We staff reception desks in offices and clinics, and want a robot that greets visitors, answers by voice and touch, and leads them to the right room.
It is a wheeled indoor reception robot with a head and two arms that gesture; visitors will stand close to it.

1. We need 100 a year. It is a mid-priced product, so tooling has to pay back at that number.
2. It stands 1,400 mm tall. The target mass is 45 kg.
3. It passes a doorway 800 mm clear, and can turn round on the spot within that width.
4. It leads at 0.6 m/s or more on hard floors, and climbs 1:12 ramps and 8 mm door sills going forward.
5. It works 8 hours on a charge at an average draw of 60 W, from a 25.2 V battery.
6. It charges at our existing dock: 6 A through two contacts, 44 mm apart and 184 mm above the floor. A full charge takes 6 hours at most, with the robot switched on.
7. It has a portrait touch screen of at least 16 inches, with the picture between 500 and 1,100 mm above the floor.
8. The head turns at least 50 degrees each way and nods at least 10. The arms swing forward from hanging to level. They carry nothing, but 0.2 kg hung on a tip must do no harm.
9. An arm that meets a person pushes with no more than 20 N at its tip. No finger can enter the moving neck.
10. It stays upright on a 10 degree tilt and, with its brakes on, under a 60 N push from any side at 900 mm height.
11. It stops before an open stair even if its computer hangs. It has an emergency stop. Without drive power it holds on the ramp, yet one person can release it and wheel it away with 30 N.
12. Fuses and the battery plug are reached by opening one panel.

# The design

I start with the floor, because a tall, slim machine is decided there. I expect about 52 kg. On a 1:12 ramp its weight pulls back with 52 × 9.81 × 0.083 = 42 N, and accelerating at 1.2 m/s² takes another 62 N, so the drive needs 104 N, besides a little rolling drag. Two 60 W gear motors of 5.5 N·m on 200 mm wheels give 2 × 5.5 / 0.1 = 110 N rated, and 240 N at their 12 N·m peak. At 83 rpm they would run at 0.87 m/s; I limit them to 0.7.

**Standing on castors, driving on a rocker**

Two driven wheels on the middle line let the robot turn on the spot. Castors at the four corners would make it steadiest, but a 125 mm castor with 30 mm trail sweeps a circle of 93 mm radius. A pair side by side in front, clear of the tyres, would sweep to about 280 mm from the centre, where the skirt allows about 250. Castors of 75 mm might fit, but at an 8 mm sill each newton of load needs 0.79 N of push, against 0.56 N for 125 mm. With 180 N on the front castor that is 141 N against 101 N, and only the second is within the rated thrust. So I use two 125 mm castors on the centre line, each as far out as the skirt lets it swing. This costs stability at the front quarters, and I return to it below.

The drive wheels can't be fixed rigidly to the frame. With the front castor on an 8 mm sill, the frame rises 8 × 202/313 = 5.2 mm at the axle and the tyres would hang in the air. Springing each wheel alone fails too. At the tyre each spring gives 2.04 N/mm, so the pair resists roll with 2 × 2,040 × 0.181² = 134 N·m/rad, while 42 kg of body at 0.5 m height topples with 206. The robot would lean until something stopped it.

Both wheels therefore sit on one rocker that is stiff in roll: two milled 6061 carriages, screwed and dowelled to a 10 mm aluminium plate. It pivots 150 mm ahead of the axle, in spherical bearings that line themselves up. The wheels can drop 8.7 mm and rise 1 mm. Two 33 N springs, 200 mm behind the pivot, press the tyres with 66 × 200/150 = 88 N, and the rocker's own weight adds about 98 N. Because the pivot is 82 mm high, thrust adds 82/150 of itself to the tyre load. At 104 N that makes about 243 N, so the tyres need a friction of 0.43.

Each wheel has its own steel axle in two 6004 bearings. The gearbox enters it with a keyed shaft and carries no weight.

**Keeping the weight low and back**

The chassis is 5 mm steel. A 10 mm steel bed over the rear castor takes that castor's bolts and carries the battery. Above it, three 5 mm aluminium plates stand on twelve sawn slot-profile posts. A load-bearing shell would save posts, but then every repair would dismantle the structure; here the covers carry nothing heavier than switches, sensors and trim. The computer sits at the back to balance the screen. I estimate the centre of mass at 424 mm high and 16 mm behind the axle.

**Arms and head**

A level arm of 1.5 kg needs 1.5 × 9.81 × 0.174 = 2.6 N·m, and 0.2 kg at the tip, 417 mm out, adds 0.8. A 3 N·m gear motor through a 2:1 belt gives 6, of which I count on 5.5. A motor in line with the shoulder would be simpler, but it would block the hollow shaft that carries the arm lamp's lead. At the 6 N·m limit the belt pulls with 6 / 0.0318 = 189 N, too much for a small gearbox's output, so the small pulley runs on its own shaft in two bearings. A steel finger on the shoulder shaft meets screw heads at 23.7 degrees back and 113.7 forward, so nobody can wind up the lead.

The head turns on a hollow shaft driven by a serial servo through 2:1 gears, which leaves an 18 mm way for its leads. A second servo nods it. That servo's rated 1.05 N·m holds a 2.3 kg head whose centre lies up to 46 mm off the axis. Where it does lie has still to be weighed, and a counterweight must make up any excess. The chin is a sphere about the nodding axis, so its 3 mm gap to the collar never changes. A shutter inside closes the slot that the neck needs.

**Making a hundred a year**

Fifteen different large shells would need almost as many injection moulds, which a hundred robots can't repay. I vacuum-form them: flame-retardant ABS, 3 mm on the body and 2.5 mm on head and arms, and smoked polycarbonate for the visor. This asks for shells split in halves that draw off the tool, and for routed edges. Formed edges wander, so strips and ribs lie behind the main seams. Those, the lidar's lining, the collar and the small mounts are sintered nylon, which needs no tool. Plates are laser-cut, and their dowel seats are then milled or reamed. Bearing seats are bored or turned, and tyres are vulcanised onto turned discs.

I buy motors, servos, castors, bearings, belts, battery, computer, lidar, camera and an 18 inch screen. The power, joint and lamp boards are our own.

**Wiring, stopping and service**

The loom rises behind the screen through bushed holes. It is laid and tested in the open frame, before any cover goes on. The order is chassis, rocker, castors, battery, decks, shoulders, screen, neck, loom, covers, head, arms. Cover screws are driven from outside or below, and those in the collar from above, before the head goes on. Fuses and the battery plug face a hatch with four screws.

The stop button opens two relays in series and lets the wheel brakes close. The brakes give 2 × 0.08 × 36 / 0.1 = 58 N against the ramp's 42 N. Drop sensors shut them without the computer. The front pair sees the floor 570 mm ahead of the front castor. From 0.7 m/s, with 0.1 s of delay and 1.1 m/s², a stop on the level takes 70 + 223 = 293 mm.

**The check, point by point**

The skids I call for below are not yet in the model that follows, and they hold up its release.

- Height: met, 1,400 mm. Mass: missed, about 52 kg against 45. The steel is low, where it helps stability, and I keep it. Will the buyer accept that, and the little more that skids weigh?
- Doorway and turning: met with the arms hanging, 657 mm over them. With the arms level it needs about 1,030 mm to turn, so its software, which isn't in the model, must lower them before it turns.
- Speed: met, 0.7 m/s on the level; down ramps it keeps to 0.4. Ramp: met on paper at 104 N of 110, with the motors' peak torque in hand for rolling drag; grip is to be tested. Sill: the front castor needs 101 N, but on a narrow sill the tyres must then lift most of the robot, which takes more than rated torque for a moment; to be tested.
- Eight hours: a 20 Ah pack would give 25.2 × 20 / 60 = 8.4 h when new, but only 6.7 h at 80 % capacity. So the pack has 24 Ah, from seven by eight cells of 3 Ah, for 24 × 25.2 / 60 = 10.1 h when new: met. At 80 % capacity 8.1 h are left, too close to call until an aged pack has been run down to the 21 V at which the robot shuts down.
- Charging: the docked robot draws 1.8 of the 6 A, and 24 Ah / 4.2 A = 5.7 h leaves only 0.3 h for the end of the charge, when the current tapers. So on the dock the screen goes dark while nobody stands before it. That saves 18 W, or 0.7 A, and 24 / 4.9 = 4.9 h leaves 1.1 h: met on paper. With the screen lit throughout, the 6 h stay open until tested. The studs match the dock.
- Screen: met, 18 inches, picture from 576 to 960 mm.
- Movements: met for the turn, 60 degrees, and the arms, to 100. The nod is 10, just met. Seen from its axis the neck's tube reaches 5.0 degrees from the middle and the collar's edge lies at 26.4, so a slot that stays inside the collar allows (26.4 − 5.0) / 2 = 10.7 at most. Mine is 86 mm long and ends at 15.6 degrees; at full nod 15.6 − 10 − 5.0 = 0.6 degrees, or 1.6 mm, are left to the tube. Tip load: met, 3.4 of 5.5 N·m.
- Arm force: the motor alone gives 6 / 0.417 = 14 N, but an arm coming down from level adds its weight, (6 + 2.6) / 0.417 = 21 N. That is too much, so the joint board limits the motor to 4 N·m on the way down: (4 + 2.6) / 0.417 = 16 N, met for a steady push, and it still holds the arm with 0.2 kg on its tip. The knock of a moving arm comes on top; it has to be worked out from the speed and inertia of arm and motor, and measured. Neck gap: met on paper, 3 mm to the chin at every nod. With a nod of 15 the slot would pass the collar and open 6.5 mm to the shutter, where a small child's finger fits. At 10 its end lies at 15.6 + 10 = 25.6 degrees, inside the collar's edge at 26.4. Without power the head sinks until the slot meets the tube, at 10.6, and the end is still inside, at 26.2. To be tested with small fingers.
- Tilt: an estimated 12 degrees toward a front quarter, and 11 with the arms level; to be tested.
- Push: missed. The rear castor carries 140 N, so it lifts at 140 × 313/900 = 49 N forward, and at an estimated 44 N obliquely. This is the price of centre-line castors in a small base. Fixed skids low under the skirt, on both sides of each castor and clear of its swing, must catch it before it falls; their reach, and their clearance over sills and at the foot of ramps, have to be worked out and the catch tested with 60 N. Standing under power, the robot leaves its brakes open and rolls away from 30 N. Just after reversing, about 36 N on top of the screen rocks it back, by about 3.5 degrees, until the rocker meets its stop.
- Stairs: met on the level. Down a ramp the brakes alone leave 16 N, which from 0.7 m/s would take nearly 0.9 m; with gearbox drag I estimate 530 mm of the 570, too close for a ramp that ends at an open edge. So the wheel controller holds every descent to 0.4 m/s, where the brakes alone stop it in 40 + 260 = 300 mm, and still in time if they are a tenth weak. It needs no slope sensor of its own: it keeps to 0.4 everywhere, unless the computer reports from its inertial unit, ten times a second and with a running count, that the way doesn't lead down. If the computer hangs, the count stands still and the robot slows. To be tested, also just past the head of a ramp, where it is still slowing.
- Emergency stop and holding on the ramp: met. Wheeling by hand: a button opens the brakes; an estimated 20 N on the level, to be tested. Down the ramp 42 − 20 = 22 N are left to hold back, but up it takes 42 + 20 = 62 N: missed. Only drive power could help there, so the buyer must be asked whether it has to be pushed up by hand.
- Service: met, one hatch.
- Cost: not costed, so it isn't shown that the forming tools pay back at 100 a year; tools, parts and assembly have to be priced before release.

design.py (build123d, millimetres) builds the pieces and their assembly, and ends with product, the parts list, where each made piece names the folder of its shop programs. Part 1 of 5:

FILE: design.py
"""Indoor reception robot: two driven wheels, two castors, two flipper arms, a head that turns and nods.

It faces -y and its left side is +x. Covers and frame plates are drawn in place; the other pieces stand on their own origin.
"""
from functools import cache
from math import acos, asin, copysign, cos, degrees, pi, radians, sin, sqrt, tan

from build123d import *


# ---------------------------------------------------------------- sizes: covers
WALL, THIN_WALL, VISOR_WALL = 3, 2.5, 2  # formed walls of trunk, of head and arms, of the visor
SEAM, BOND, DRAFT = 1, 0.2, 3  # gap between covers, glue line, least draft in degrees; trunk, head and arms are formed in halves
FIT = 0.1  # between a cover and the boss that it is screwed to
SKIRT_Z, WAIST_Z, CAP_Z = 65, 350, 1049  # the shoulder cap is formed apart from the yoke
TRUNK = [  # height, half width, depth in front, depth behind, fullness of front and back
    (20, 250, 240, 272, 2.3), (180, 254, 240, 271, 2.4), (350, 252, 236, 260, 2.4), (450, 249, 226, 249, 2.8),
    (570, 244, 206, 229, 3.5), (750, 235, 181, 202, 3.7), (900, 220, 162, 180, 3.6), (985, 203, 149, 165, 3.2),
    (1050, 182, 134, 149, 2.6), (1150, 133, 98, 114, 2.1)]
SCOOP = [(430, 276), (455, 251), (480, 238), (520, 229), (600, 223), (700, 218), (850, 210), (950, 207), (1040, 207)]  # height, x of the arm's bed
DECK_Z, DECK_TILT, DECK_FLAT, DECK_DISH, DECK_EDGE, DECK_HOLE = 1082, 11.5, 90, (225, 16), 5, 130  # dished top of the shoulder cap
YOKE = [(179, CAP_Z + 6), (184, 1020), (183, 975), (178, 906), (175, 800), (174, 710), (168, 666), (150, 647)]  # edge of its wing
YOKE_FOOT, YOKE_CORNER = 556, 26
SCREEN_Y, SCREEN_Z, SCREEN_TILT = -154, 769, 8  # middle of the recess floor
RECESS, RECESS_R, RECESS_DRAFT, RECESS_ROOT, RECESS_RIM = (278, 402), 18, 8, 2, 7
WINDOW, WINDOW_R = (258, 390), 10  # leaves the whole 242 x 388 of an 18 inch 16:10 panel free
CHEST_HOLE, CHEST_HOLE_R, SOUND_NOTCH = (294, 422), 24, (180, 991)  # in the torso, under the yoke
GRILLE_D, GRILLE_Z, GRILLE_HALF = 4, (995, 1043), 84
GRILLE_FOCUS, GRILLE_STEP, GRILLE_FAN = 140, 8, 6.6  # its holes fan out from a point above
SLOT, SLOT_R, SLOT_Z, SLOT_BACK, POCKET_WALL = (352, 68), 14, 253, -189, 2  # lidar slot, over its lining; its back runs out into the skin at both ends
SLOT_HIGH, SLOT_ROOT, SLOT_RIM, PILLAR, PILLAR_BLEND = 58, 7, 3, (42, 22), 12  # its clear height and blends; width and depth of the pillar behind the lidar
FAIRING = [(-74, 20), (-70, 52), (-61, 80), (-51.5, 122), (-41.5, 183), (-32, 243), (-22, 290), (-11.5, 322), (0, 335)]  # bearing from the side, height of its edge
FAIRING_RISE, FAIRING_ROLL, FAIRING_GAP = 18, 0.125, 0.5
FAIRING_SCREW, FAIRING_BOSS = (3, 120), (20, 215)  # bearing and height of the screw that shows
BOSS_D, PEG_HOLE, PEG = 14, 10, (9.6, 6.6, 4)  # peg: root, tip, length; it tapers so that the fairing comes off sideways
WAIST_LAP, FLANK_LAP, SHOULDER_LAP = (334, 370), (374, 842), (934, 1040)  # strips behind the seams: from and to
LAP_T, LAP_WIDE, LAP_WEB = 2.5, 10, (3, 10)  # their thickness, their reach to each side, their stiffening web
CROWN_LAP, CROWN_SCREW = (120, 32), (60, 172)  # under the head's seam: half width and reach; x of its screws and their turn from below
BACK_SCREWS, COVER_BOSS = [(150, 364), (150, 340), (100, 148)], (11, 7.5)  # x and height: the torso's foot, the base's top, the skirt
HATCH, HATCH_HOLE, HATCH_Z, HATCH_R, HATCH_SCREWS = (250, 370), (206, 330), 635, 90, (114, 90)  # service hatch in the back
HATCH_GAP, HATCH_SPARE = 0.05, 0.16  # under the hatch, and what its free side may come out fuller
VENT, VENT_Z, VENT_STEP, VENTS = (120, 6), 690, 14, 7
STOP_Z, SWITCH_Z, SONAR_AT, SONAR_D, DOCK_EYE_Z = 905, 845, (75, 290), 18, 235  # on the back
STOP_HOLE, SWITCH_HOLE, RELEASE_X = 22.5, 19.25, -50  # 22 mm command device to IEC 60947-5-1; 19 mm key switch, and the brake release beside it
NECK_D, NECK_FOOT_D, NECK_LIP, NECK_TOP_Z, CHIN_GAP = 147, 173, 3, 1108, 3
PITCH_Z, CHIN_R, VISOR_Z, CHIN_SLOT = 1254, 160, 1187, (48, 86)  # the chin is a sphere about the nodding axis; its slot stays inside the collar at full nod
HEAD_HALF, HEAD_FRONT, HEAD_BACK, HEAD_TOP, HEAD_BELOW = 163, 206, 164, 146, 190
EAR_X, EAR_D, EAR_DISC_D, EAR_DOME_D, EAR_SLOTS, EAR_CUP = 153, 118, 98, 50, 36, (88, 24)
VISOR = [(0, 1374), (60, 1368), (110, 1349), (140, 1322), (158, 1296)]  # its upper edge
CAMERA_Z, CAMERA_Y, EYE = 1262, -172, (70, 50)  # window behind the visor
ARM_LONG, ARM_WIDE, ARM_THICK, ARM_LEAN, ARM_X, ARM_Z = 490, 190, 98, 6.7, 272, 746
LAMP_D, SHOULDER_Z = 70, 920
LAMP_HOLE, LENS_T = 60, 1.5  # the lamp board passes through the hole

# ---------------------------------------------------------------- sizes: frame, all
PLATE, RIB, RIB_WIDE, RIB_HOLE = 5, 8, 40, 5
DOWEL, DOWEL_SET, DOWEL_TIGHT = (4, 10), 5.5, 0.02  # ISO 2338 m6: pressed so deep into a block, and a slip fit in the plate
PIN_FLOAT = 0.5  # the second pin of a pair stands in a slot, which lets their distance stray so far each way
CHASSIS_Z, MID_Z, TOP_Z, NECK_Z = 155, 355, 860, 1020  # undersides of the four plates
RIB_ARCS = {CHASSIS_Z: (45, 34, 12), MID_Z: (58, 45, 15)}  # of the ribs under a plate: half their arc, and their screws, in degrees
POST, POST_LIP = 20, 1.8  # 20 x 20 slot profile, slot 6
LOW_POSTS = [(-140, -118), (-115, 135), (140, -118), (115, 135)]
HIGH_POSTS = [(-150, -55), (150, -55), (-120, 100), (120, 100)]
NECK_POSTS = [(x, y) for x in (-38, 38) for y in (-52, 52)]
LUG, LUG_AT = (24, 30, 12), (192, 34)
TRAY_T, TRAY_WIDE, TRAY_LIP, TRAY_FOOT, TRAY_SCREWS = 2, 200, 16, 28, (-70, 70)
SCREEN, SCREEN_GAP, VESA = (280, 430, 32), 5.5, 100  # VESA 100, M4
GASKET, GASKET_WIDE, GASKET_T = (260, 396), 10, 8  # its opening; squeezed by 2.5, it stays shut when screen and yoke stray by 2
BATTERY, BATTERY_Y, PAD, STRIP, COVER_T, COVER_FOOT = (200, 150, 75), 135, 2, (70, 12), 1.5, 22  # foam all round takes up the pack's tolerance
FOOT_NOTCH, COVER_SCREW_X = (96, 14), 88  # the notch clears the charging block
BED, BED_T, BED_BAY = (196, 146), 10, (150, 64)  # over the rear castor the battery draws the centre of mass away from the front one
STANDOFF, BOARD_T, BOARD_HOLE = 10, 1.6, 3.2
CONTROLLER, CONTROLLER_X = (80, 120, 28), -52
POWER_BOARD, POWER_Z, JOINT_BOARD, LAMP_BOARD, LAMP_SCREWS = (170, 130), 600, (120, 74), 50, 19
PANEL, PANEL_T = (260, 150), 2  # carries the power board behind the hatch
COMPUTER, COMPUTER_Y, FAN, FAN_Y = (170, 130, 45), 150, (80, 25, 71.5), -40  # at the back, the computer balances the screen
FAN_SLOT, FAN_SLOT_STEP, FAN_SLOTS, GUARD_T = (60, 8), 14, 5, 1  # no finger passes
MID_HOLES, TOP_HOLE, CABLE_BUSH = [(-60, 40), (60, 40)], (0, 95), (30, 27, 34)  # cable ways; snap bush: hole, bore, rim
MOTOR_HOLES, AIR_WAY, AIR_WAY_Y = [(-100, -70), (100, -70)], (140, 110), -30  # in the chassis
TOP_WINDOW, TOP_WINDOW_R = (150, 50), 12  # lightens the shoulder plate, under the joint board
DROP_AT, DROP_TURN, DROP_LOOK = (184, 134), 10, 30  # the rear drop sensors: behind each tyre, turned outward, looking down
LOOKOUT_AT, LOOKOUT_TURN, LOOKOUT_PAD = (70, -200, 294), 16, (34, 32)  # the front ones stand on the slot's roof and look out through its mouth; the pad roofs the whole sight way
LOOKOUT_WELL = (1, 8)  # from and to, ahead of the sensor's middle: an upright well leaves the sight way blunt lips
DROP_BODY, DROP_FLANGE, DROP_WINDOW = (14, 12, 10), 2, (4, 7)
DROP_LEG, DROP_SCREW, DROP_HOLE = (32, 14, 71), 12, 10
LIDAR_Y, LIDAR_D, LIDAR_TOP, LIDAR_BODY, LIDAR_NOSE, LIDAR_RISER = -216, 35, 273, (54, 54, 40), 19, 24  # its foot is flush with the slot's floor
LIDAR_SCREWS = [(x, -191) for x in (-18, 18)]
CONTACT, CONTACT_Z, CONTACT_Y, CONTACT_X = (88, 30, 14), 184, 273, 22  # charging block: its nose, and the two studs
CONTACT_SCREWS, CONTACT_FOOT = [(x, 232) for x in (-34, 34)], 8
SPEAKER, SPEAKER_BOX, SPEAKER_Y, SPEAKER_Z, SPEAKER_X = (52, 32, 48, 42), (116, 56, 38), -116, 1020, 29
SPEAKER_SCREWS, BAFFLE = [(x, -66) for x in (-14, 14)], 9

# ---------------------------------------------------------------- sizes: running gear
WHEEL_D, WHEEL_W, WHEEL_X, RIM_D, RIM_VEE = 200, 30, 181, 168, 3
CASTORS = [(-141, 35), (172, 90)]  # y of the swivel, and the way its wheel trails; each swivel stands as far out as the skirt lets it swing
# The frame stands on both castors. The drive wheels trail on one sprung rocker, which is stiff in roll; thrust presses them down
PIVOT_Y, PIVOT_DROP, ROCK = -150, 18, (-3.3, 0.4)  # its axis, ahead of and below the axles; the wheels drop 8.7, which keeps worn tyres down with a castor on a 10 mm sill, and rise 1
CARRIAGE_X, CARRIAGE_T, CARRIAGE_HALF, CARRIAGE_ENDS = 124, 36, 32, (-164, 65)
NOSE_Y, NOSE_T, NOSE_HOLES, NOSE_HOLE = -38, 16, (-66, -114), 40  # ahead of the bearings the carriage is thinner, and lightened
CARRIAGE_SCREWS, CARRIAGE_DOWELS, CARRIAGE_THREAD = (-27, 27), (-14, 14), 13  # their y
ROCKER_WIDE, ROCKER_T = 72, 10
HANGER_R, HANGER_T, HANGER_SCREW, HANGER_GAP = 16, 16, 10, 2
PIVOT_WAY, PIVOT_TIGHT = 17.5, 0.02  # in the carriage: the way for the pivot screw's head, and the bearing's interference in light alloy
PIVOT_SCREW, PIVOT_BEARING, PIVOT_BALL = (10, 10, 8, 13), (10, 19, 6), (16, 9)  # ISO 7379: shoulder and thread; ISO 12240-1 GE10: outer ring, and the ball, which floats 1 on the shoulder
SPRING_Y, SPRING_POCKET, SPRING_WEB = 50, 22, 8  # each spring stands in a pocket of its carriage, on a web
SPRING_WIRE, SPRING_D, SPRING_COILS, SPRING_FREE = 1.5, 18, 10, 80  # 33 N each as fitted; with the rocker's weight, 185 N on the two tyres
GUIDE_D, GUIDE_HEAD, GUIDE_WAY, GUIDE_THREAD = 10, (18, 4), 13, 14  # the pin through each spring, whose head ends the wheels' drop
BUFFER, BUFFER_SEAT, BUFFER_X = (20, 17, 12), 3.4, (148, 124)  # foot, tip, height; two stand over each axle
DRIVE_MOTOR, DRIVE_PILOT, DRIVE_PCD, DRIVE_SHAFT, KEY = (60, 120), 36, 50, (12, 25), (4, 16)  # DIN 6885 key
AXLE_BEARING, RETAINER, RETAINER_T, AXLE_FLANGE, WHEEL_PCD, SPIGOT = (20, 42, 12), 52, 2, (42, 43, 50), 32, (22, 4)  # 6004; flange: d, from, to

# ---------------------------------------------------------------- sizes: shoulders and neck, all
HOUSING_X, HOUSING_T, HOUSING_R, HOUSING_LIP, HOUSING_PCD, FOOT_SCREW, FOOT_DOWEL = 106, 44, 28, 4, 44, 18, (20, 14)
SHAFT_BEARING, SHAFT_BORE, SHAFT_COLLAR, SHAFT_FLAT, SHAFT_ENDS = (15, 32, 9), 8, 19, 1, (-19, 136)  # 6002; ends from the housing's inner face
BELT_PITCH, BELT_W, BELT_CENTRES, PULLEY_TEETH, PULLEY_Z = 5, 10, 88.57, (20, 40), 53  # T5 belt, 330 long
ARM_MOTOR, ARM_MOTOR_PILOT, ARM_PILOT_HIGH, ARM_MOTOR_PCD, ARM_MOTOR_SHAFT, MOTOR_PLATE_T = (36, 96.5), 22, 2.5, 28, (8, 20), 3
MOTOR_SLIDE, SLIDE_SCREW, SLIDE_TRAVEL = (42, 66), 26, (-12, 3)  # slid in, the belt has 23 of slack; it needs 20 to pass both flanges
PULLEY_BEARING, PULLEY_HOUSING, PULLEY_SEATS, PULLEY_COLLAR, SET_SCREW_WAY = (12, 21, 5), 26, (-23, -1), 19, 5  # 6801; the housing's length, and the bearings' outer faces, from the slide
FINGER, FINGER_RING, FINGER_T, FINGER_FLATS, FINGER_PLAY = (9, 24), 30, 5, 16, 0.3  # the arm's stop: width and reach; it sits on two flats of the shaft's collar
READER_AT = (14, -37.57)
HOUSING_THREADS = {3: 8, 4: 10, 5: 13}  # depth of each size
HUB_D, HUB_X, HUB_PCD, HUB_THREAD = 36, 211, 26, 9
JAW, SLIT, PINCH_SEAT, NOTCH = 11, 1.5, 11, 6  # the hub's clamp: its length, its slits, the flat under its screw; width of the shaft's flats
SPINE_T, SPINE_WIDE, SPINE_BEND, SPINE_END, LEAD_BUSH = 8, 48, 135, -48, (8, 10, 7.5, 15)  # bush: bore, outside, length, flange
CROSSBARS, CROSSBAR = (108, -36, -130), 28  # of the arm's frame; the spine is screwed to the upper two
SPINE_SCREWS = [(y, z) for y in (-14, 14) for z in CROSSBARS[:2]]
NECK_BEARING, NECK_SEAT, NECK_BODY, NECK_FLANGE, NECK_PCD = (25, 37, 7), 40, 44, 64, 55  # 6805
NECK_BORE, NECK_TUBE, NECK_TOP_T, FORK_Z, FORK_FLANGE, FORK_PCD = 18, 28, 6, 1205, 44, 35
YAW_STOP, STOP_PIN, STOP_PCD = 63, (6, 22), 53  # a pin in the neck's gear meets one of the housing's two, ISO 2338 m6
MODULE, GEAR_TEETH, GEAR_W, GEAR_HUB, BACKLASH = 1.5, (24, 48), 10, (40, 14), 0.1
SERVO, SERVO_AXIS, SERVO_EARS, SERVO_DOWN, HORN, HORN_Z = (40.4, 20), 10.1, (49.5, 10), 26.7, (20, 14), 18  # standard servo; horn: d, bolt circle
FORK_T, FORK_HALF, FORK_WIDE, CHEEK_T, CHEEK_WIDE, CHEEK_FOOT = 3, 55, 40, 3, 60, 28
IDLER_BEARING, IDLER_D, IDLER_T, IDLER_PCD, IDLER_FLANGE = (6, 19, 6), 35, 9, 27, 4  # 626
SHUTTER, SHUTTER_T, SHUTTER_GAP, SHUTTER_SCREWS = (64, 200), 2, 1, [(-35, 0), (35, 0)]  # lies behind the chin's slot at every nod
COLLAR_POSTS, COLLAR_POST = [(-52, 0), (18, -49), (18, 49)], 40
NAPE_Z, NAPE_X, NAPE_SCREWS = 1206, 22, [(x, 122) for x in (-12, 12)]
CAMERA_SCREWS, CAMERA_WALL, MIC_Y, MIC_X, MIC_D = [(x, -128) for x in (-12, 12)], 8, -158, (-45, -15, 15, 45), 8

# ---------------------------------------------------------------- sizes that follow
PITCH = {3: 0.5, 4: 0.7, 5: 0.8, 6: 1, 8: 1.25}  # ISO metric coarse
TAP_DRILL = {3: 2.5, 4: 3.3, 5: 4.2, 6: 5, 8: 6.8}
CLEAR = {3: 3.4, 4: 4.5, 5: 5.5, 6: 6.6, 8: 9}
TAPPING_PILOT, SLIP, PRESS, LEAD_IN = 2.3, 0.03, 0.01, 0.5
RELIEF, RELIEF_RAMP, SLEEVE_STEP = 0.25, 1, 1  # a shaft is relieved between its two bearing seats; a sleeve's ends touch only the inner rings
AXLE_Z, FLOOR_Z = WHEEL_D / 2, CHASSIS_Z + PLATE
ROCKER_X, ROCKER_Z = CARRIAGE_X + CARRIAGE_T / 2, AXLE_Z + CARRIAGE_HALF  # middle of a carriage, and underside of the rocker's plate
HANGER_X, PIVOT_Z = CARRIAGE_X - HANGER_GAP - HANGER_T, AXLE_Z - PIVOT_DROP  # inner face
SPRINGS, SPRING_Z = [(side * ROCKER_X, SPRING_Y) for side in (1, -1)], AXLE_Z + SPRING_WEB / 2
GUIDE_LONG = round(CHASSIS_Z - AXLE_Z + SPRING_WEB / 2 - (SPRING_Y + GUIDE_HEAD[0] / 2 - PIVOT_Y) * sin(radians(ROCK[0])), 1)
BATTERY_Z = FLOOR_Z + BED_T
COVER_Z = BATTERY_Z + BATTERY[2] + PAD  # underside of the battery cover
COVER_SCREWS = [(x, BATTERY_Y + s * (BATTERY[1] / 2 + 15)) for x in (-COVER_SCREW_X, COVER_SCREW_X) for s in (-1, 1)]
GEAR_CENTRES = MODULE * sum(GEAR_TEETH) / 2
GEAR_Z = NECK_Z - HORN_Z - GEAR_W
HEAD_PLATE_Z = VISOR_Z - PLATE
CHEEK_X = FORK_HALF + HORN_Z
CHEEK_SCREWS = [(s * (CHEEK_X + 19), y) for s in (1, -1) for y in (-20, 20)]
SPINE_X = ARM_X - (RIB + SPINE_T) / 2 * cos(radians(ARM_LEAN)) - SPINE_BEND * sin(radians(ARM_LEAN))  # middle of the spine's upright end
HUB_LONG = SPINE_X - SPINE_T / 2 - HUB_X

POWER_PLUGS = {"battery": (-66, -52), "charge": (-22, -54), "wheels": (14, -52), "joints": (40, -52), "switch": (-72, 34), "computer": (-60, 52), "screen": (-46, 52),
               "fan": (-32, 52), "stop": (-8, 56), "left brake": (14, 56), "right brake": (26, 56), "run": (38, 56), "data": (56, 56), "release": (14, 33)}
JOINT_PLUGS = {"supply": (0, 29), "left motor": (36, 29), "right motor": (-36, 29), "left encoder": (52, 6), "right encoder": (-52, 6),
               "left lamp": (52, -16), "right lamp": (-52, -16), "yaw": (36, -30), "pitch": (20, -30), "ears": (-20, -30), "data": (-38, -30)}
LAMP_PLUG = (0, -16)
FUSES, FUSE_PEG = {"main": (-70, -31), "system": (-72, 15), "wheels": (14, -31), "joints": (40, -31), "charge": (-36, -43)}, 2.4  # holders for ISO 8820-3 blade fuses


# ---------------------------------------------------------------- tools of the drawing office
UP, DOWN = (0, 0, 1), (0, 0, -1)
BASED, HUNG = (Align.CENTER, Align.CENTER, Align.MIN), (Align.CENTER, Align.CENTER, Align.MAX)


def at(x, y, z, way=UP, across=None):
    """A place whose z points along `way`."""
    return Plane((x, y, z), across or ((0, 1, 0) if abs(way[0]) > 0.9 else (1, 0, 0)), way).location


def on(spots, z, way=UP):
    return [at(x, y, z, way) for x, y in spots]


def within(frames, places):
    return [frame * place for frame in frames for place in places]


def lifted(places, by):
    return within(places, [Pos(0, 0, by)])


def circle_of(d, count, start=45):
    return [(d / 2 * cos(radians(start + 360 * k / count)), d / 2 * sin(radians(start + 360 * k / count))) for k in range(count)]


def corners(long, wide, x=0, y=0):
    return [(x + i * long / 2, y + j * wide / 2) for i in (-1, 1) for j in (-1, 1)]


def holes(spots, d):
    """Round holes in the sketch at hand."""
    with Locations(*spots):
        Circle(d / 2, mode=Mode.SUBTRACT)


def pin_pairs(spots):
    """Of each two locating pins: the places of the first ones, and of the second ones with x pointing away from the first."""
    return on(spots[::2], 0), [at(x, y, 0, UP, (x - first[0], y - first[1], 0)) for first, (x, y) in zip(spots[::2], spots[1::2])]


def pin_slot(d):
    with BuildSketch() as outline:
        SlotCenterToCenter(2 * PIN_FLOAT, d + SLIP)
    return outline.sketch


def pin_seats(spots, d):
    """A round hole and a slot for each pair of locating pins, in the sketch at hand."""
    rounds, slots = pin_pairs(spots)
    holes(plan(rounds), d + SLIP)
    for place in slots:
        add(place * pin_slot(d), mode=Mode.SUBTRACT)


def sink(places, d, depth, above=0):
    """Holes in the part at hand, from each place inward."""
    with Locations(*(place * Pos(0, 0, above) for place in places)):
        Cylinder(d / 2, depth + above, align=HUNG, mode=Mode.SUBTRACT)


def tap(places, d, depth):
    """Blind tapped holes; the drill goes three pitches further."""
    sink(places, d, depth)
    sink(places, TAP_DRILL[d], depth + 3 * PITCH[d])


def dowel_holes(places):
    """Blind, reamed for a pressed dowel."""
    sink(places, DOWEL[0] - DOWEL_TIGHT, DOWEL_SET + 0.5)
    sink(places, DOWEL[0] - 0.2, DOWEL_SET + 2)


def plan(places):
    return [(place.position.X, place.position.Y) for place in places]


def turned(*outline):
    """A round body from its half section: radius and height of each corner."""
    with BuildPart() as body:
        with BuildSketch(Plane.XZ):
            Polygon(*outline, align=None)
        revolve(axis=Axis.Z)
    return body.part


def strip(thickness, *middle):
    """The section of bent sheet along its middle line; bends have an inside radius of one thickness."""
    with BuildSketch() as section:
        with BuildLine():
            FilletPolyline(*middle, radius=1.5 * thickness)
        trace(line_width=thickness)
    return section.sketch


# ---------------------------------------------------------------- sculpted bodies from which the covers are cut
def eased(rows, at):
    """The values at `at` on smooth curves through the rows, whose first column rises."""
    k = max(0, min(len(rows) - 2, sum(row[0] <= at for row in rows) - 1))
    before, a, b, after = rows[max(k - 1, 0)], rows[k], rows[k + 1], rows[min(k + 2, len(rows) - 1)]
    step = b[0] - a[0]
    t = (at - a[0]) / step
    return [(1 + 2 * t) * (1 - t) ** 2 * a[i] + t * t * (3 - 2 * t) * b[i]
            + step * t * (1 - t) * ((1 - t) * (b[i] - before[i]) / (b[0] - before[0]) - t * (after[i] - a[i]) / (after[0] - a[0]))
            for i in range(1, len(a))]


def outward(surface, u, v, step=1e-3):
    """Unit normal of a surface that is given as a function of two parameters."""
    return (surface(u + step, v) - surface(u - step, v)).cross(surface(u, v + step) - surface(u, v - step)).normalized()


def hoop(points):
    return Wire([Edge.make_spline(points, periodic=True, parameters=list(range(len(points) + 1)))])


def trunk_point(turn, z):
    half, front, back, full = eased(TRUNK, z)
    deep = (back + front) / 2 + (back - front) / 2 * sin(turn)
    return Vector(half * cos(turn), copysign(deep * sqrt(1 - abs(cos(turn)) ** full), sin(turn)), z)


def trunk_level(turn, z, inset):
    """The point at that height which lies `inset` under the skin of base and torso."""
    normal = outward(trunk_point, turn, z)
    return trunk_point(turn, z) - Vector(normal.X, normal.Y, 0) * (inset / (1 - normal.Z ** 2))


def trunk_hoop(z, inset, count=48):
    return hoop([trunk_level(pi / 2 + 2 * pi * k / count, z, inset) for k in range(count)])


@cache
def trunk(inset, levels=24):
    low, high = TRUNK[0][0], TRUNK[-1][0]
    return Solid.make_loft([trunk_hoop(low + (high - low) * k / (levels - 1), inset) for k in range(levels)])


def slab(x=(-600, 600), y=(-600, 600), z=(-600, 1600)):
    """A box between these bounds; covers are trimmed to it."""
    return Solid.make_box(x[1] - x[0], y[1] - y[0], z[1] - z[0], Plane((x[0], y[0], z[0])))


def half(side, **bounds):
    """All that lies in front of the side seam (-1) or behind it (1)."""
    return slab(y=sorted((side * SEAM / 2, side * 600)), **bounds)


def scoops(side, inset):
    """What the beds of the arms take from the torso's front or back half, with draft."""
    bed = lambda y, z: Vector(eased(SCOOP, z)[0], y, z)
    points = [bed(0, z) - outward(bed, 0, z) * inset for z in range(SCOOP[0][0], SCOOP[-1][0], 20)]
    with BuildPart() as beds:
        with BuildSketch(Plane.XZ):
            with BuildLine():
                Spline([(p.X, p.Z) for p in points])
                Polyline((points[-1].X, points[-1].Z), (320, points[-1].Z), (320, points[0].Z), (points[0].X, points[0].Z))
            make_face()
        extrude(amount=260, dir=(-sin(radians(DRAFT)), side * cos(radians(DRAFT)), 0), both=True)
        mirror(about=Plane.YZ)
    return beds.part


@cache
def torso_body(side, inset):
    return trunk(inset).cut(scoops(side, inset))


def screen_plane(behind=0):
    """The floor of the screen's recess, z toward the visitor."""
    return Plane((0, SCREEN_Y, SCREEN_Z), (1, 0, 0), (0, -cos(radians(SCREEN_TILT)), sin(radians(SCREEN_TILT)))).offset(-behind)


@cache
def yoke_body(inset):
    """The chest with the screen's recess; inset 0 is the yoke's outside."""
    depth, flare = 60, 60 * tan(radians(RECESS_DRAFT))
    grow = inset * (1 - sin(radians(RECESS_DRAFT))) / cos(radians(RECESS_DRAFT))
    with BuildPart() as recess:
        for lift, more in ((0, grow), (depth, grow + flare)):
            with BuildSketch(screen_plane(inset).offset(lift)):
                with Locations((0, (grow - lift) * tan(radians(SCREEN_TILT)))):
                    RectangleRounded(RECESS[0] + 2 * more, RECESS[1] + 2 * more, RECESS_R + more)
        loft(ruled=True)
        fillet(recess.faces().sort_by(Axis(screen_plane().origin, screen_plane().z_dir))[0].edges(), RECESS_ROOT + inset)
    with BuildPart() as chest:
        add(trunk(inset - WALL - BOND))
        add(recess.part, mode=Mode.SUBTRACT)
        skin = chest.faces().sort_by(SortBy.AREA)[-1]
        fillet([e for e in skin.edges() if e.center().Y < -100 and WAIST_Z < e.center().Z < CAP_Z], RECESS_RIM - inset)
    return chest.part


def deck_plane(below=0):
    return Plane((0, 0, DECK_Z), (1, 0, 0), (0, -sin(radians(DECK_TILT)), cos(radians(DECK_TILT)))).offset(-below)


@cache
def cap_body(inset):
    """The top of the torso with its dished deck; inset 0 is the shoulder cap's outside."""
    with BuildPart() as sky:
        with BuildSketch(deck_plane(inset) * Plane.XZ.location):
            with BuildLine():
                Line((0, 0), (DECK_FLAT, 0))
                TangentArc((DECK_FLAT, 0), DECK_DISH, tangent=(1, 0))
                Polyline(DECK_DISH, (DECK_DISH[0], 160), (0, 160), (0, 0))
            make_face()
        revolve(axis=Axis(deck_plane().origin, deck_plane().z_dir))
    with BuildPart() as cap:
        add(trunk(inset - WALL - BOND))
        add(slab(z=(CAP_Z - 16, 1600)), mode=Mode.INTERSECT)
        add(sky.part, mode=Mode.SUBTRACT)
        dish = cap.faces().filter_by(GeomType.PLANE, reverse=True).sort_by(Axis.Z)[-1]
        fillet([e for e in dish.edges() if e.length > 2.2 * pi * DECK_FLAT or e.geom_type == GeomType.BSPLINE], DECK_EDGE - inset)
    return cap.part


def fairing_rise(turn, z):
    return FAIRING_RISE * cos(1.1 * turn) ** 2 * (1 - 0.4 * (1 - min(z / 250, 1)) ** 2)


def fairing_point(along, out):
    """The inside of the left fairing. along: -1 to 1 over its arch, front to back; out: 0 under the skirt, 1 at its edge."""
    arch = FAIRING + [(-bearing, z) for bearing, z in FAIRING[-2::-1]]
    bearing, top = eased([(2 * k / (len(arch) - 1) - 1, *row) for k, row in enumerate(arch)], along)
    turn, z = radians(bearing * out), FAIRING[0][1] + (top - FAIRING[0][1]) * out
    roll = 1 - max(0, 1 - (1 - out) / FAIRING_ROLL) ** 2
    return trunk_level(turn, z, -FAIRING_GAP - fairing_rise(turn, z) * roll)


def fairing_arch(out, lift=0, count=24):
    points = [fairing_point(k / count, out) + outward(fairing_point, k / count, out) * lift for k in range(-count, count + 1)]
    return Edge.make_spline(points, parameters=list(range(len(points))))


@cache
def fairing_face(lift):
    """The fairing's surface, `lift` outside its inside, carried a little past its edge."""
    rings = [0.08, 0.2, 0.32, 0.44, 0.55, 0.65, 0.73, 0.8, 0.855, 0.895, 0.93, 0.965, 1, 1.03]
    return Shell.make_loft([Wire([fairing_arch(out, lift)]) for out in rings]).face()


def ovoid(surface, inset, rings=19, count=32):
    """A closed body through hoops of a surface (turn about its axis, latitude), `inset` under it."""
    under = lambda turn, lat: surface(turn, lat) - outward(surface, turn, lat) * inset
    hoops = [[under(2 * pi * i / count, pi * (k / (rings + 1) - 0.5)) for i in range(count)] for k in range(1, rings + 1)]
    poles = [surface(0, end * pi / 2) for end in (-1, 1)]
    way = (poles[1] - poles[0]).normalized() * inset
    return Solid.make_loft([Vertex(poles[0] + way), *map(hoop, hoops), Vertex(poles[1] - way)])


def head_point(turn, lat):
    """The helmet, from ear to ear; turn 0 is straight down."""
    girth = cos(lat)
    egg = min(1, max(0, (cos(lat) - 0.3) / 0.7))
    egg = egg * (2 - egg) * egg * (2 - egg)  # round at the ears, egg-shaped between them
    deep = (HEAD_BACK + HEAD_FRONT) / 2 + (HEAD_BACK - HEAD_FRONT) / 2 * sin(turn)
    high = (HEAD_BELOW + HEAD_TOP) / 2 + (HEAD_BELOW - HEAD_TOP) / 2 * cos(turn)
    round_r = (HEAD_TOP + HEAD_BACK) / 2
    return Vector(HEAD_HALF * sin(lat), girth * (round_r + (deep - round_r) * egg) * sin(turn), PITCH_Z - girth * (round_r + (high - round_r) * egg) * cos(turn))


@cache
def helmet(inset):
    return ovoid(head_point, inset)


def arm_point(turn, lat):
    """An arm about its own middle: z along it, x through its thickness."""
    return Vector(-ARM_THICK / 2 * cos(lat) * cos(turn), -ARM_WIDE / 2 * cos(lat) * sin(turn), ARM_LONG / 2 * sin(lat))


@cache
def flipper(inset):
    return ovoid(arm_point, inset, rings=31)


# ---------------------------------------------------------------- places on the covers
def seat(surface, u, v, lift=0):
    """A place on a sculpted surface, its z pointing out."""
    normal = outward(surface, u, v)
    return Plane(surface(u, v) + normal * lift, Vector(0, 0, 1).cross(normal), normal).location


def back_seat(x, z, lift=0):
    return seat(trunk_point, acos(x / eased(TRUNK, z)[0]), z, lift)


def side_seat(bearing, z, side, lift=0):
    """A place on the base's left (1) or right (-1) side, at a bearing toward the back."""
    return seat(trunk_point, radians(bearing if side > 0 else 180 - bearing), z, lift)


def head_seat(x, z, lift=0):
    lat, turn = asin(x / HEAD_HALF), pi / 2
    for _ in range(8):
        turn -= (head_point(turn, lat).Z - z) / HEAD_BELOW
    return seat(head_point, turn, lat, lift)


SIDE_LIFT = fairing_rise(radians(FAIRING_SCREW[0]), FAIRING_SCREW[1]) + FAIRING_GAP  # from the base to the fairing at its screw
SIDE_BOSS = round(SIDE_LIFT - BOND - 0.08, 1)
SIDE_SCREWS = [side_seat(*FAIRING_SCREW, side, SIDE_LIFT + WALL) for side in (1, -1)]
FAIRING_BOSSES = [side_seat(end * FAIRING_BOSS[0], FAIRING_BOSS[1], side) * Rot(0, 0, 90 - 90 * end * side) for side in (1, -1) for end in (-1, 1)]
HATCH_SEATS = [back_seat(x, z) for x, z in corners(2 * HATCH_SCREWS[0], 2 * HATCH_SCREWS[1], 0, HATCH_Z)]
STOP_SEAT, SWITCH_SEAT, RELEASE_SEAT = back_seat(0, STOP_Z), back_seat(0, SWITCH_Z), back_seat(RELEASE_X, SWITCH_Z)
SONAR_SEATS = [back_seat(side * SONAR_AT[0], SONAR_AT[1]) for side in (1, -1)]
DOCK_EYE = back_seat(0, DOCK_EYE_Z)
TORSO_SEATS, BASE_SEATS, SKIRT_SEATS = ([back_seat(side * x, z) for side in (1, -1)] for x, z in BACK_SCREWS)
NAPE_SEATS = [head_seat(side * NAPE_X, NAPE_Z) for side in (1, -1)]
CROWN_SEATS = [seat(head_point, radians(CROWN_SCREW[1]), asin(side * CROWN_SCREW[0] / HEAD_HALF)) for side in (1, -1)]
LUG_SCREWS = [(x * LUG_AT[0], y * LUG_AT[1]) for y in (-1, 1) for x in (1, -1)]
LUGS = [Pos(x, y, TOP_Z) * Rot(0, 0, (x < 0) * 180 + copysign(DRAFT, x * y)) for x, y in LUG_SCREWS]
LUG_REACH = [eased(SCOOP, z)[0] - WALL - FIT - LUG_AT[0] - LUG_AT[1] * tan(radians(DRAFT)) for z in (TOP_Z, TOP_Z - LUG[2])]  # from its screw to the wall, above and below
LUG_FACE = at(sum(LUG_REACH) / 2, 0, -LUG[2] / 2, (LUG[2], 0, LUG_REACH[1] - LUG_REACH[0]))
LUG_SEATS = [lug * LUG_FACE * Pos(0, 0, FIT + WALL) for lug in LUGS]  # behind the arms


# ---------------------------------------------------------------- covers of base and torso: vacuum-formed ABS
def window(size, radius, z, x=0):
    with BuildSketch() as outline:
        with Locations((x, z)):
            RectangleRounded(*size, radius)
    return outline.sketch


def torso_half(side):
    with BuildPart() as shell:
        add(torso_body(side, 0))
        add(half(side, z=(WAIST_Z + SEAM / 2, CAP_Z)), mode=Mode.INTERSECT)
        add(torso_body(side, WALL), mode=Mode.SUBTRACT)
        sink(SHAFT_WAYS, SHAFT_WAY_D, 20)
        sink(in_half(LUG_SEATS, side), CLEAR[4], 6, 2)
    return shell.part


def base_half(side):
    with BuildPart() as shell:
        add(trunk(0))
        add(half(side, z=(SKIRT_Z, WAIST_Z - SEAM / 2)), mode=Mode.INTERSECT)
        add(trunk(WALL), mode=Mode.SUBTRACT)
        sink(in_half(FAIRING_BOSSES, side), PEG_HOLE, 6, 2)
    return shell.part


def in_half(places, side):
    return [place for place in places if place.position.Y * side > 0]


SHAFT_WAYS, SHAFT_WAY_D = [at(side * (HUB_X + 4), 0, SHOULDER_Z, (side, 0, 0)) for side in (1, -1)], SHAFT_BEARING[0] + 7


def chest_openings():
    with BuildSketch() as openings:
        add(window(CHEST_HOLE, CHEST_HOLE_R, SCREEN_Z))
        add(window((SOUND_NOTCH[0], 80), 10, SOUND_NOTCH[1] + 40))
    return openings.sketch


def make_torso_front():
    with BuildPart() as shell:
        add(torso_half(-1))
        with BuildSketch(Plane.XZ):
            add(chest_openings())
        extrude(amount=300, mode=Mode.SUBTRACT)
    return shell.part


def hatch_opening():
    return window(HATCH_HOLE, HATCH_R - 20, HATCH_Z)


def make_torso_rear():
    with BuildPart() as shell:
        add(torso_half(1))
        with BuildSketch(Plane.XZ):
            add(hatch_opening())
        extrude(amount=-300, mode=Mode.SUBTRACT)
        sink(HATCH_SEATS + TORSO_SEATS, CLEAR[4], 6, 2)
        sink([STOP_SEAT], STOP_HOLE, 6, 2)
        sink([SWITCH_SEAT, RELEASE_SEAT], SWITCH_HOLE, 6, 2)
    return shell.part


def hatch_outline():
    with BuildSketch() as outline:
        add(window(HATCH, HATCH_R, HATCH_Z))
        with Locations(*[(0, VENT_Z + k * VENT_STEP) for k in range(VENTS)]):
            SlotOverall(*VENT, mode=Mode.SUBTRACT)
    return outline.sketch


def make_hatch():
    with BuildPart() as hatch:
        add(trunk(-WALL - HATCH_GAP))
        with BuildSketch(Plane.XZ):
            add(hatch_outline())
        extrude(amount=-300, mode=Mode.INTERSECT)
        add(trunk(-HATCH_GAP), mode=Mode.SUBTRACT)
        sink(HATCH_SEATS, CLEAR[4], 2, 6)
    return hatch.part


def slot_outline(grow=0):
    return window((SLOT[0] + 2 * grow, SLOT[1] + 2 * grow), SLOT_R + grow, SLOT_Z)


def make_base_front():
    with BuildPart() as shell:
        add(base_half(-1))
        with BuildSketch(Plane.XZ):
            add(slot_outline(BOND))
        extrude(amount=300, mode=Mode.SUBTRACT)
    return shell.part


def contact_opening():
    return window((CONTACT[0] + 2 * SEAM, CONTACT[1] + 2 * SEAM), 7, CONTACT_Z)


def make_base_rear():
    with BuildPart() as shell:
        add(base_half(1))
        with BuildSketch(Plane.XZ):
            add(contact_opening())
        extrude(amount=-300, mode=Mode.SUBTRACT)
        sink(SONAR_SEATS + [DOCK_EYE], SONAR_D, 6, 2)
        sink(BASE_SEATS + SKIRT_SEATS, CLEAR[4], 6, 2)
    return shell.part


def yoke_outline():
    foot = YOKE[-1][0]
    with BuildSketch() as outline:
        with BuildLine():
            Spline(YOKE)
            Line(YOKE[-1], (foot, YOKE_FOOT + YOKE_CORNER))
            RadiusArc((foot, YOKE_FOOT + YOKE_CORNER), (foot - YOKE_CORNER, YOKE_FOOT), YOKE_CORNER)
            Polyline((foot - YOKE_CORNER, YOKE_FOOT), (0, YOKE_FOOT), (0, YOKE[0][1]), YOKE[0])
        make_face()
        mirror(about=Plane.YZ)
        fillet([v for v in outline.vertices() if abs(v.Y - YOKE[-1][1]) < 0.1], 8)
        add(window(WINDOW, WINDOW_R, SCREEN_Z), mode=Mode.SUBTRACT)
    return outline.sketch


def grille_holes():
    """Rays of holes that fan down from a point above the grille, inside a half oval."""
    low, high = GRILLE_Z
    spots = []
    for ray in range(-5, 6):
        lean = radians(ray * GRILLE_FAN * (1 - abs(ray) / 45))
        for k in range(8):
            x, z = GRILLE_FOCUS * tan(lean) - k * GRILLE_STEP * sin(lean), low + k * GRILLE_STEP * cos(lean)
            if (x / GRILLE_HALF) ** 2 + ((z - low) / (high - low + 1)) ** 2 <= 1:
                spots.append((round(x, 1), round(z, 1)))
    return spots


def make_chest_yoke():
    with BuildPart() as yoke:
        add(yoke_body(0))
        add(half(-1, z=(WAIST_Z, CAP_Z)), mode=Mode.INTERSECT)
        add(yoke_body(WALL), mode=Mode.SUBTRACT)
        with BuildSketch(Plane.XZ):
            add(yoke_outline())
            holes(grille_holes(), GRILLE_D)
        extrude(amount=300, mode=Mode.INTERSECT)
    return yoke.part


def make_shoulder_cap():
    with BuildPart() as cap:
        add(cap_body(0))
        add(slab(z=(CAP_Z + BOND, 1600)), mode=Mode.INTERSECT)
        add(cap_body(WALL), mode=Mode.SUBTRACT)
        sink([at(0, 0, PITCH_Z)], DECK_HOLE, PITCH_Z - CAP_Z)
    return cap.part


def fairing_outline():
    """The fairing as seen from the side: its inside edge lies on the base all along."""
    points = [fairing_point(k / 24, 1) for k in range(-21, 22)]
    with BuildSketch() as outline:
        with BuildLine():
            arch = Spline([(p.Y, p.Z) for p in points])
            Line(arch @ 1, arch @ 0)
        make_face()
    return outline.sketch


@cache
def make_left_fairing():
    with BuildPart() as fairing:
        add(Solid.extrude(fairing_face(WALL), (-300, 0, 0)))
        with BuildSketch(Plane.YZ):
            add(fairing_outline())
        extrude(amount=300, mode=Mode.INTERSECT)
        add(slab(z=(SKIRT_Z, 1600)), mode=Mode.INTERSECT)
        add(Solid.extrude(fairing_face(0), (-320, 0, 0)), mode=Mode.SUBTRACT)
        sink(SIDE_SCREWS[:1], CLEAR[4], 6, 2)
    return fairing.part


def make_right_fairing():
    with BuildPart() as fairing:
        add(make_left_fairing())
        mirror(about=Plane.YZ, mode=Mode.REPLACE)
    return fairing.part


# ---------------------------------------------------------------- what carries those covers and backs their seams
def rib_point(side, bearing, z, inset):
    """In plan, at a bearing from the middle of the front or back: `inset` under the skin over the rib's whole height."""
    point = min((trunk_level(radians(side * 90 + bearing), level, inset) for level in (z, z + RIB)), key=lambda p: p.X ** 2 + p.Y ** 2)
    return point.X, point.Y


def rib_screws(side, z):
    _, outer, inner = RIB_ARCS[z]
    return [tuple(round(v) for v in rib_point(side, bearing, z - RIB, RIB_WIDE * 0.65)) for bearing in (-outer, -inner, inner, outer)]


def rib(side, plate_z, inset=WALL + BOND):
    """A crescent inside a cover, screwed from below against a frame plate."""
    z, span = plate_z - RIB, RIB_ARCS[plate_z][0]
    with BuildPart() as crescent:
        with BuildSketch(Plane.XY.offset(z)):
            with BuildLine():
                edge = Spline([rib_point(side, span * k / 10, z, inset) for k in range(-10, 11)])
                inner = ThreePointArc(*[rib_point(side, span * k, z, RIB_WIDE + 4 * abs(k)) for k in (-1, 0, 1)])
                Line(edge @ 0, inner @ 0)
                Line(edge @ 1, inner @ 1)
            make_face()
            holes(rib_screws(side, plate_z), RIB_HOLE)
        extrude(amount=RIB)
    return crescent.part


def insert_bosses(seats):
    """On the part at hand, behind a cover's screws, for M4 heat-set inserts."""
    with Locations(*lifted(seats, -WALL - FIT)):
        Cylinder(COVER_BOSS[0] / 2, COVER_BOSS[1], align=HUNG)
    sink(seats, 5, WALL + FIT + COVER_BOSS[1])


def waist_rib(side, ledge=False):
    """Its band lies behind the seam between base and torso, and backs both edges."""
    with BuildPart() as band:
        add(trunk(WALL + BOND).intersect(half(side, z=WAIST_LAP)))
        if ledge:
            add(trunk(WALL / 2).intersect(half(side, z=(WAIST_Z - SEAM / 2 + 0.05, WAIST_Z + SEAM / 2 - 0.05))))
        add(trunk(WALL + BOND + LAP_T), mode=Mode.SUBTRACT)
        add(trunk(WALL + LAP_T / 2).intersect(half(side, z=(MID_Z - RIB, MID_Z))))
        add(trunk(WALL + BOND + LAP_T + LAP_WEB[1]), mode=Mode.SUBTRACT)
        add(rib(side, MID_Z, WALL + BOND + LAP_T + LAP_WEB[1] / 2))
    return band.part


def make_base_front_rib():
    """It is screwed to a copy of the chassis while the cover is bonded to it."""
    return rib(-1, CHASSIS_Z)


def make_base_rear_rib():
    """Stays on the chassis; the cover is screwed to it from outside."""
    with BuildPart() as crescent:
        add(rib(1, CHASSIS_Z))
        insert_bosses(SKIRT_SEATS)
    return crescent.part


def make_torso_front_rib():
    """Bonded into the torso's front, whose edge stands on its ledge."""
    return waist_rib(-1, ledge=True)


def make_torso_rear_rib():
    """Stays on the deck; the backs of torso and base are each screwed to it from outside."""
    with BuildPart() as crescent:
        add(waist_rib(1))
        insert_bosses(TORSO_SEATS + BASE_SEATS)
    return crescent.part


def side_strip(low, high):
    """Bonded into the torso's front along its side seam; the back laps over it."""
    bed = lambda y, z: Vector(eased(SCOOP, z)[0], y, z)
    walls = (lambda z: eased(SCOOP, z)[0] - (WALL + BOND) / outward(bed, 0, z).X, lambda z: trunk_level(0, z, WALL + BOND).X)
    fold = min(range(max(low, SCOOP[0][0]), high), key=lambda z: abs(walls[0](z) - walls[1](z)))  # where the arm's bed meets the trunk
    inside = lambda z: min(wall(z) for wall in walls[z < SCOOP[0][0]:])

    def section(outer, inner):
        with BuildSketch(Plane.XZ) as outline:
            with BuildLine():
                for less in (outer, inner):
                    for start, end in ((low, fold), (fold, high)):
                        Spline([(inside(z) - less, z) for z in (start + (end - start) * k / 24 for k in range(25))])
                for z in (low, high):
                    Line((inside(z) - outer, z), (inside(z) - inner, z))
            make_face()
        return outline.sketch
    with BuildPart() as lap:
        for side in (-1, 1):
            extrude(section(0, LAP_T), LAP_WIDE, dir=(-sin(radians(DRAFT)), side * cos(radians(DRAFT)), 0))
        extrude(section(LAP_T / 2, LAP_T + LAP_WEB[1]), LAP_WEB[0] / 2, dir=(0, 1, 0), both=True)
    return lap.part


def make_flank_strip():
    return side_strip(*FLANK_LAP)


def make_shoulder_strip():
    return side_strip(*SHOULDER_LAP)


def make_torso_lug():
    """Screwed under the shoulder plate, at its origin; the torso is screwed to its face from outside."""
    with BuildPart() as lug:
        with BuildSketch(Plane.XZ):
            Polygon((LUG_REACH[0] - LUG[0], 0), (LUG_REACH[0] - LUG[0], -LUG[2]), (LUG_REACH[1], -LUG[2]), (LUG_REACH[0], 0), align=None)
        extrude(amount=LUG[1] / 2, both=True)
        sink([Location()], CLEAR[4] + 0.5, LUG[2])
        sink([LUG_FACE], 5, COVER_BOSS[1], 1)  # for an M4 heat-set insert
    return lug.part


def make_screw_boss():
    with BuildPart() as boss:
        Cylinder(BOSS_D / 2, SIDE_BOSS, align=HUNG)
        sink([Location()], 5, 10)  # for an M4 heat-set insert
    return boss.part

def make_fairing_boss():
    """Stands on the base with its peg in a hole; its top slopes as the fairing does."""
    def height(step):
        return fairing_rise(radians(FAIRING_BOSS[0]) + step / TRUNK[1][1], FAIRING_BOSS[1]) + FAIRING_GAP - FIT
    with BuildPart() as boss:
        with BuildSketch(Plane.XZ):
            Polygon((-BOSS_D, 0), (BOSS_D, 0), (BOSS_D, height(BOSS_D)), (-BOSS_D, height(-BOSS_D)), align=None)
        extrude(amount=BOSS_D, both=True)
        Cylinder(BOSS_D / 2, 40, mode=Mode.INTERSECT)
        Cone(PEG[1] / 2, PEG[0] / 2, PEG[2], align=HUNG)
    return boss.part


def lidar_foot(grow=0):
    wide, long, _ = LIDAR_BODY
    return window((wide + 2 * grow, long + 2 * grow), 4 + grow, long / 2 - LIDAR_NOSE)


DROP_SPOTS = [(-DROP_SCREW, 0), (DROP_SCREW, 0)]
DROP_EYE = at(0, *DROP_WINDOW, (0, cos(radians(DROP_LOOK)), sin(radians(DROP_LOOK))))
LOOKOUTS = [at(side * LOOKOUT_AT[0], *LOOKOUT_AT[1:], DOWN, (cos(radians(LOOKOUT_TURN)), side * sin(radians(LOOKOUT_TURN)), 0)) for side in (1, -1)]


def slot_section(grow=0):
    return window((100 + 2 * grow, SLOT_HIGH + 2 * grow), SLOT_ROOT + grow, SLOT_Z, SLOT_BACK - 50)


def make_lidar_pocket():
    """The lining of the slot, with the pillar and hood round the lidar, a flange behind the base's wall, and the seats of the front drop sensors."""
    floor, roof = SLOT_Z - SLOT_HIGH / 2, SLOT_Z + SLOT_HIGH / 2
    behind, seats, room = Plane.XZ.offset(100), lifted(LOOKOUTS, DROP_FLANGE), [size + 0.5 for size in DROP_BODY]
    with BuildPart() as flange:
        with BuildSketch(behind):
            add(slot_outline(8))
            add(slot_outline(-1), mode=Mode.SUBTRACT)
        extrude(amount=160)
        add(trunk(WALL + BOND), mode=Mode.INTERSECT)
        add(slab(x=(-LIDAR_D, LIDAR_D), z=(0, floor)), mode=Mode.SUBTRACT)
    with BuildPart() as hollow:
        add(trunk(WALL + BOND + POCKET_WALL))
        with BuildSketch(Plane.YZ):
            add(slot_section(POCKET_WALL))
        extrude(amount=SLOT[0], both=True, mode=Mode.SUBTRACT)
    with BuildPart() as pocket:
        with BuildSketch(behind):
            add(slot_outline())
        extrude(amount=160)
        add(trunk(0), mode=Mode.INTERSECT)
        with BuildSketch(Plane.YZ):
            add(slot_section())
        extrude(amount=SLOT[0], both=True, mode=Mode.SUBTRACT)
        fillet(next(face for face in pocket.faces() if face.inner_wires()).inner_wires()[0].edges(), SLOT_RIM)
        add(flange.part)
        with BuildSketch(Plane.XY.offset(floor - 1)) as pillar:
            with Locations((0, SLOT_BACK)):
                Rectangle(*PILLAR, align=(Align.CENTER, Align.MAX))
                Rectangle(2 * PILLAR[0], 1, align=(Align.CENTER, Align.MIN))
            fillet([v for v in pillar.vertices() if abs(v.Y - SLOT_BACK) < 0.1 and abs(v.X) < PILLAR[0] - 1], PILLAR_BLEND)
        extrude(amount=SLOT_HIGH + 2)
        add(hollow.part, mode=Mode.SUBTRACT)
        with Locations((0, LIDAR_Y, LIDAR_TOP + 1)):
            Cone(LIDAR_D / 2 + 2, LIDAR_D / 2 - 4, roof - LIDAR_TOP, align=BASED)
        with BuildSketch(Plane.XY.offset(floor)):  # the lidar's head and foot enter from behind
            with Locations((0, LIDAR_Y + 30)):
                SlotCenterToCenter(60, LIDAR_D + 2, rotation=90)
        extrude(amount=LIDAR_TOP + 1 - floor, mode=Mode.SUBTRACT)
        with BuildSketch(Plane((0, LIDAR_Y, floor + SEAM))):
            add(lidar_foot(SEAM))
        extrude(amount=-LIDAR_BODY[2], mode=Mode.SUBTRACT)
        with Locations(*within(seats, [Pos(0, LOOKOUT_PAD[1] / 2 - DROP_BODY[1] / 2 - POCKET_WALL, 0)])):
            Box(*LOOKOUT_PAD, seats[0].position.Z - roof - 1, align=BASED)
        with Locations(*LOOKOUTS):
            Box(*room, align=BASED, mode=Mode.SUBTRACT)
        with Locations(*within(LOOKOUTS, [DROP_EYE])):
            Box(room[0], DROP_BODY[2], 30, align=BASED, mode=Mode.SUBTRACT)
        with Locations(*within(LOOKOUTS, [Pos(0, sum(LOOKOUT_WELL) / 2, 0)])):
            Box(room[0], LOOKOUT_WELL[1] - LOOKOUT_WELL[0], LOOKOUT_AT[2] - roof + 1, align=BASED, mode=Mode.SUBTRACT)
        sink(within(seats, on(DROP_SPOTS, 0, DOWN)), TAPPING_PILOT, 8.5)
    return pocket.part


# ---------------------------------------------------------------- covers of neck and head
def make_neck_collar():
    floor, top = NECK_Z + PLATE + COLLAR_POST, Plane.XY.offset(NECK_TOP_Z)
    foot = deck_plane(-BOND - NECK_LIP)
    with BuildPart() as collar:
        for share, d in ((0, NECK_FOOT_D), (0.15, NECK_D + 14), (0.4, NECK_D + 4), (0.7, NECK_D), (1, NECK_D + 1)):
            with BuildSketch(Plane(foot.origin * (1 - share) + top.origin * share, (1, 0, 0), foot.z_dir * (1 - share) + top.z_dir * share)):
                Circle(d / 2)
        loft()
        with BuildSketch(foot):
            Circle(NECK_FOOT_D / 2)
        extrude(amount=-NECK_LIP)
        with Locations(foot.offset(-NECK_LIP / 2)):
            Torus(NECK_FOOT_D / 2 - 0.5, NECK_LIP / 2 - 0.1)  # the bead round its foot
        with Locations((0, 0, floor)):
            Cylinder(DECK_HOLE / 2 - 0.5, NECK_TOP_Z - floor - 6, align=BASED)
        sink([top.location], DECK_HOLE - 6, NECK_TOP_Z - floor - 3, 1)
        with Locations(at(0, 0, PITCH_Z, (1, 0, 0), UP)):
            Sphere(CHIN_R + CHIN_GAP, mode=Mode.SUBTRACT)
        sink(on([(0, 0)], floor + 3), NECK_BODY + 6, 3)
        sink(on(COLLAR_POSTS, floor + 3), CLEAR[4], 3)
    return collar.part


@cache
def ball(inset):
    with BuildPart() as sphere:
        with Locations(at(0, 0, PITCH_Z, (1, 0, 0), UP)):
            Sphere(CHIN_R - inset)
    return sphere.part


def chin_slot():
    return window(CHIN_SLOT, CHIN_SLOT[0] / 2 - 1, 0)


def make_chin():
    with BuildPart() as chin:
        add(ball(0))
        add(slab(z=(0, HEAD_PLATE_Z - 0.05)), mode=Mode.INTERSECT)
        add(ball(THIN_WALL), mode=Mode.SUBTRACT)
        with BuildSketch():
            add(chin_slot())
        extrude(amount=PITCH_Z, mode=Mode.SUBTRACT)
    return chin.part


def make_neck_shutter():
    """Hangs from the fork and closes the chin's slot from inside, so that a nod opens no gap for a finger"""
    inset, (wide, long) = THIN_WALL + SHUTTER_GAP, SHUTTER
    with BuildPart() as blade:
        add(ball(inset))
        add(slab((-wide / 2, wide / 2), (-long / 2, long / 2), (0, PITCH_Z)), mode=Mode.INTERSECT)
        add(ball(inset + SHUTTER_T), mode=Mode.SUBTRACT)
    with BuildPart() as shutter:
        with Locations((0, 0, FORK_Z)):
            Cylinder(FORK_FLANGE / 2 + 1 + SHUTTER_T, CHIN_R, align=HUNG)
            Box(2 * SHUTTER_SCREWS[1][0] + 14, 16, 10, align=HUNG)
        add(ball(inset + SHUTTER_T / 2), mode=Mode.INTERSECT)
        add(blade.part)
        sink(on([(0, 0)], FORK_Z), FORK_FLANGE + 2, CHIN_R)
        sink(on(SHUTTER_SCREWS, FORK_Z), TAPPING_PILOT, 10)
    return shutter.part


def helmet_half(side, outside=0, wall=THIN_WALL, reach=EAR_X - BOND, low=VISOR_Z + 0.05):
    with BuildPart() as shell:
        add(helmet(outside))
        add(half(side, x=(-reach, reach), z=(low, 1600)), mode=Mode.INTERSECT)
        add(helmet(outside + wall), mode=Mode.SUBTRACT)
    return shell.part


def eye_window():
    return window(EYE, 12, CAMERA_Z)


def make_face_shell():
    with BuildPart() as shell:
        add(helmet_half(-1))
        with BuildSketch(Plane.XZ):
            add(eye_window())
        extrude(amount=300, mode=Mode.SUBTRACT)
    return shell.part


def make_head_back():
    with BuildPart() as shell:
        add(helmet_half(1, reach=EAR_X - 0.3, low=VISOR_Z + 0.3))
        sink(NAPE_SEATS + CROWN_SEATS, CLEAR[3], 5, 2)
    return shell.part


def make_crown_strip():
    """Bonded into the face shell; the head's back laps over it and is screwed to it"""
    with BuildPart() as lap:
        add(helmet(THIN_WALL + BOND))
        add(slab((-CROWN_LAP[0], CROWN_LAP[0]), (-LAP_WIDE, CROWN_LAP[1]), (PITCH_Z, 1600)), mode=Mode.INTERSECT)
        add(helmet(THIN_WALL + BOND + LAP_T), mode=Mode.SUBTRACT)
        with Locations(*lifted(CROWN_SEATS, -THIN_WALL - LAP_T / 2)):
            Cylinder(4.5, 6, align=HUNG)
        sink(CROWN_SEATS, 4, THIN_WALL + 10)  # for M3 heat-set inserts
    return lap.part


def visor_outline():
    with BuildSketch() as outline:
        with BuildLine():
            brow = Spline([(-x, z) for x, z in VISOR[:0:-1]] + VISOR)
            Polyline(brow @ 1, (VISOR[-1][0], VISOR_Z - 10), (-VISOR[-1][0], VISOR_Z - 10), brow @ 0)
        make_face()
    return outline.sketch


def make_visor():
    """Smoked, so that the camera sees through it."""
    with BuildPart() as visor:
        add(helmet_half(-1, -VISOR_WALL - BOND, VISOR_WALL))
        with BuildSketch(Plane.XZ):
            add(visor_outline())
        extrude(amount=300, mode=Mode.INTERSECT)
    return visor.part


LAMP_SPOTS = [(-LAMP_SCREWS, 0), (LAMP_SCREWS, 0)]
EAR_LAMP_Z = 8 - EAR_CUP[1]


def make_ear_ring():
    """The blue ring, and the cup behind it that holds the lamp board, 20 under the disc for its plug and lead."""
    ring, disc, cup, deep = EAR_D / 2, EAR_DISC_D / 2 + BOND, EAR_CUP[0] / 2, EAR_CUP[1]
    with BuildPart() as ear:
        add(turned((0, -deep), (cup, -deep), (cup, 0), (ring, 0), (ring, 1.5), (ring - 2, 3), (disc, 4), (disc, 1.5), (cup - 2, 1.5), (cup - 2, 2 - deep), (0, 2 - deep)))
        with Locations(*on(LAMP_SPOTS, EAR_LAMP_Z)):
            Cylinder(3.5, deep + EAR_LAMP_Z - 1, align=HUNG)
        sink(on(LAMP_SPOTS, EAR_LAMP_Z), TAPPING_PILOT, deep)
        sink(on([(0, -LAMP_BOARD / 2 - 8)], 0), 8, deep)  # way for the lead
    return ear.part


def make_ear_disc():
    rim, dome = EAR_DISC_D / 2, EAR_DOME_D / 2
    with BuildPart() as disc:
        with BuildSketch(Plane.XZ):
            with BuildLine():
                Polyline((0, 6.5), (dome, 3.5), (rim - 6, 0), (rim, 0), (rim, 2.5), (dome, 5.5))
                ThreePointArc((dome, 5.5), (dome / 2, 7.8), (0, 8.5))
                Line((0, 8.5), (0, 6.5))
            make_face()
        revolve(axis=Axis.Z)
        with BuildSketch():
            with PolarLocations((rim + dome) / 2 - 2, EAR_SLOTS):
                SlotOverall(rim - dome - 9, 2.2)
        extrude(amount=10, mode=Mode.SUBTRACT)
    return disc.part


# ---------------------------------------------------------------- arms, drawn about their own middle
def arm_half():
    with BuildPart() as shell:
        add(flipper(0))
        add(slab(x=(SEAM / 4, 100)), mode=Mode.INTERSECT)
        add(flipper(THIN_WALL), mode=Mode.SUBTRACT)
    return shell.part
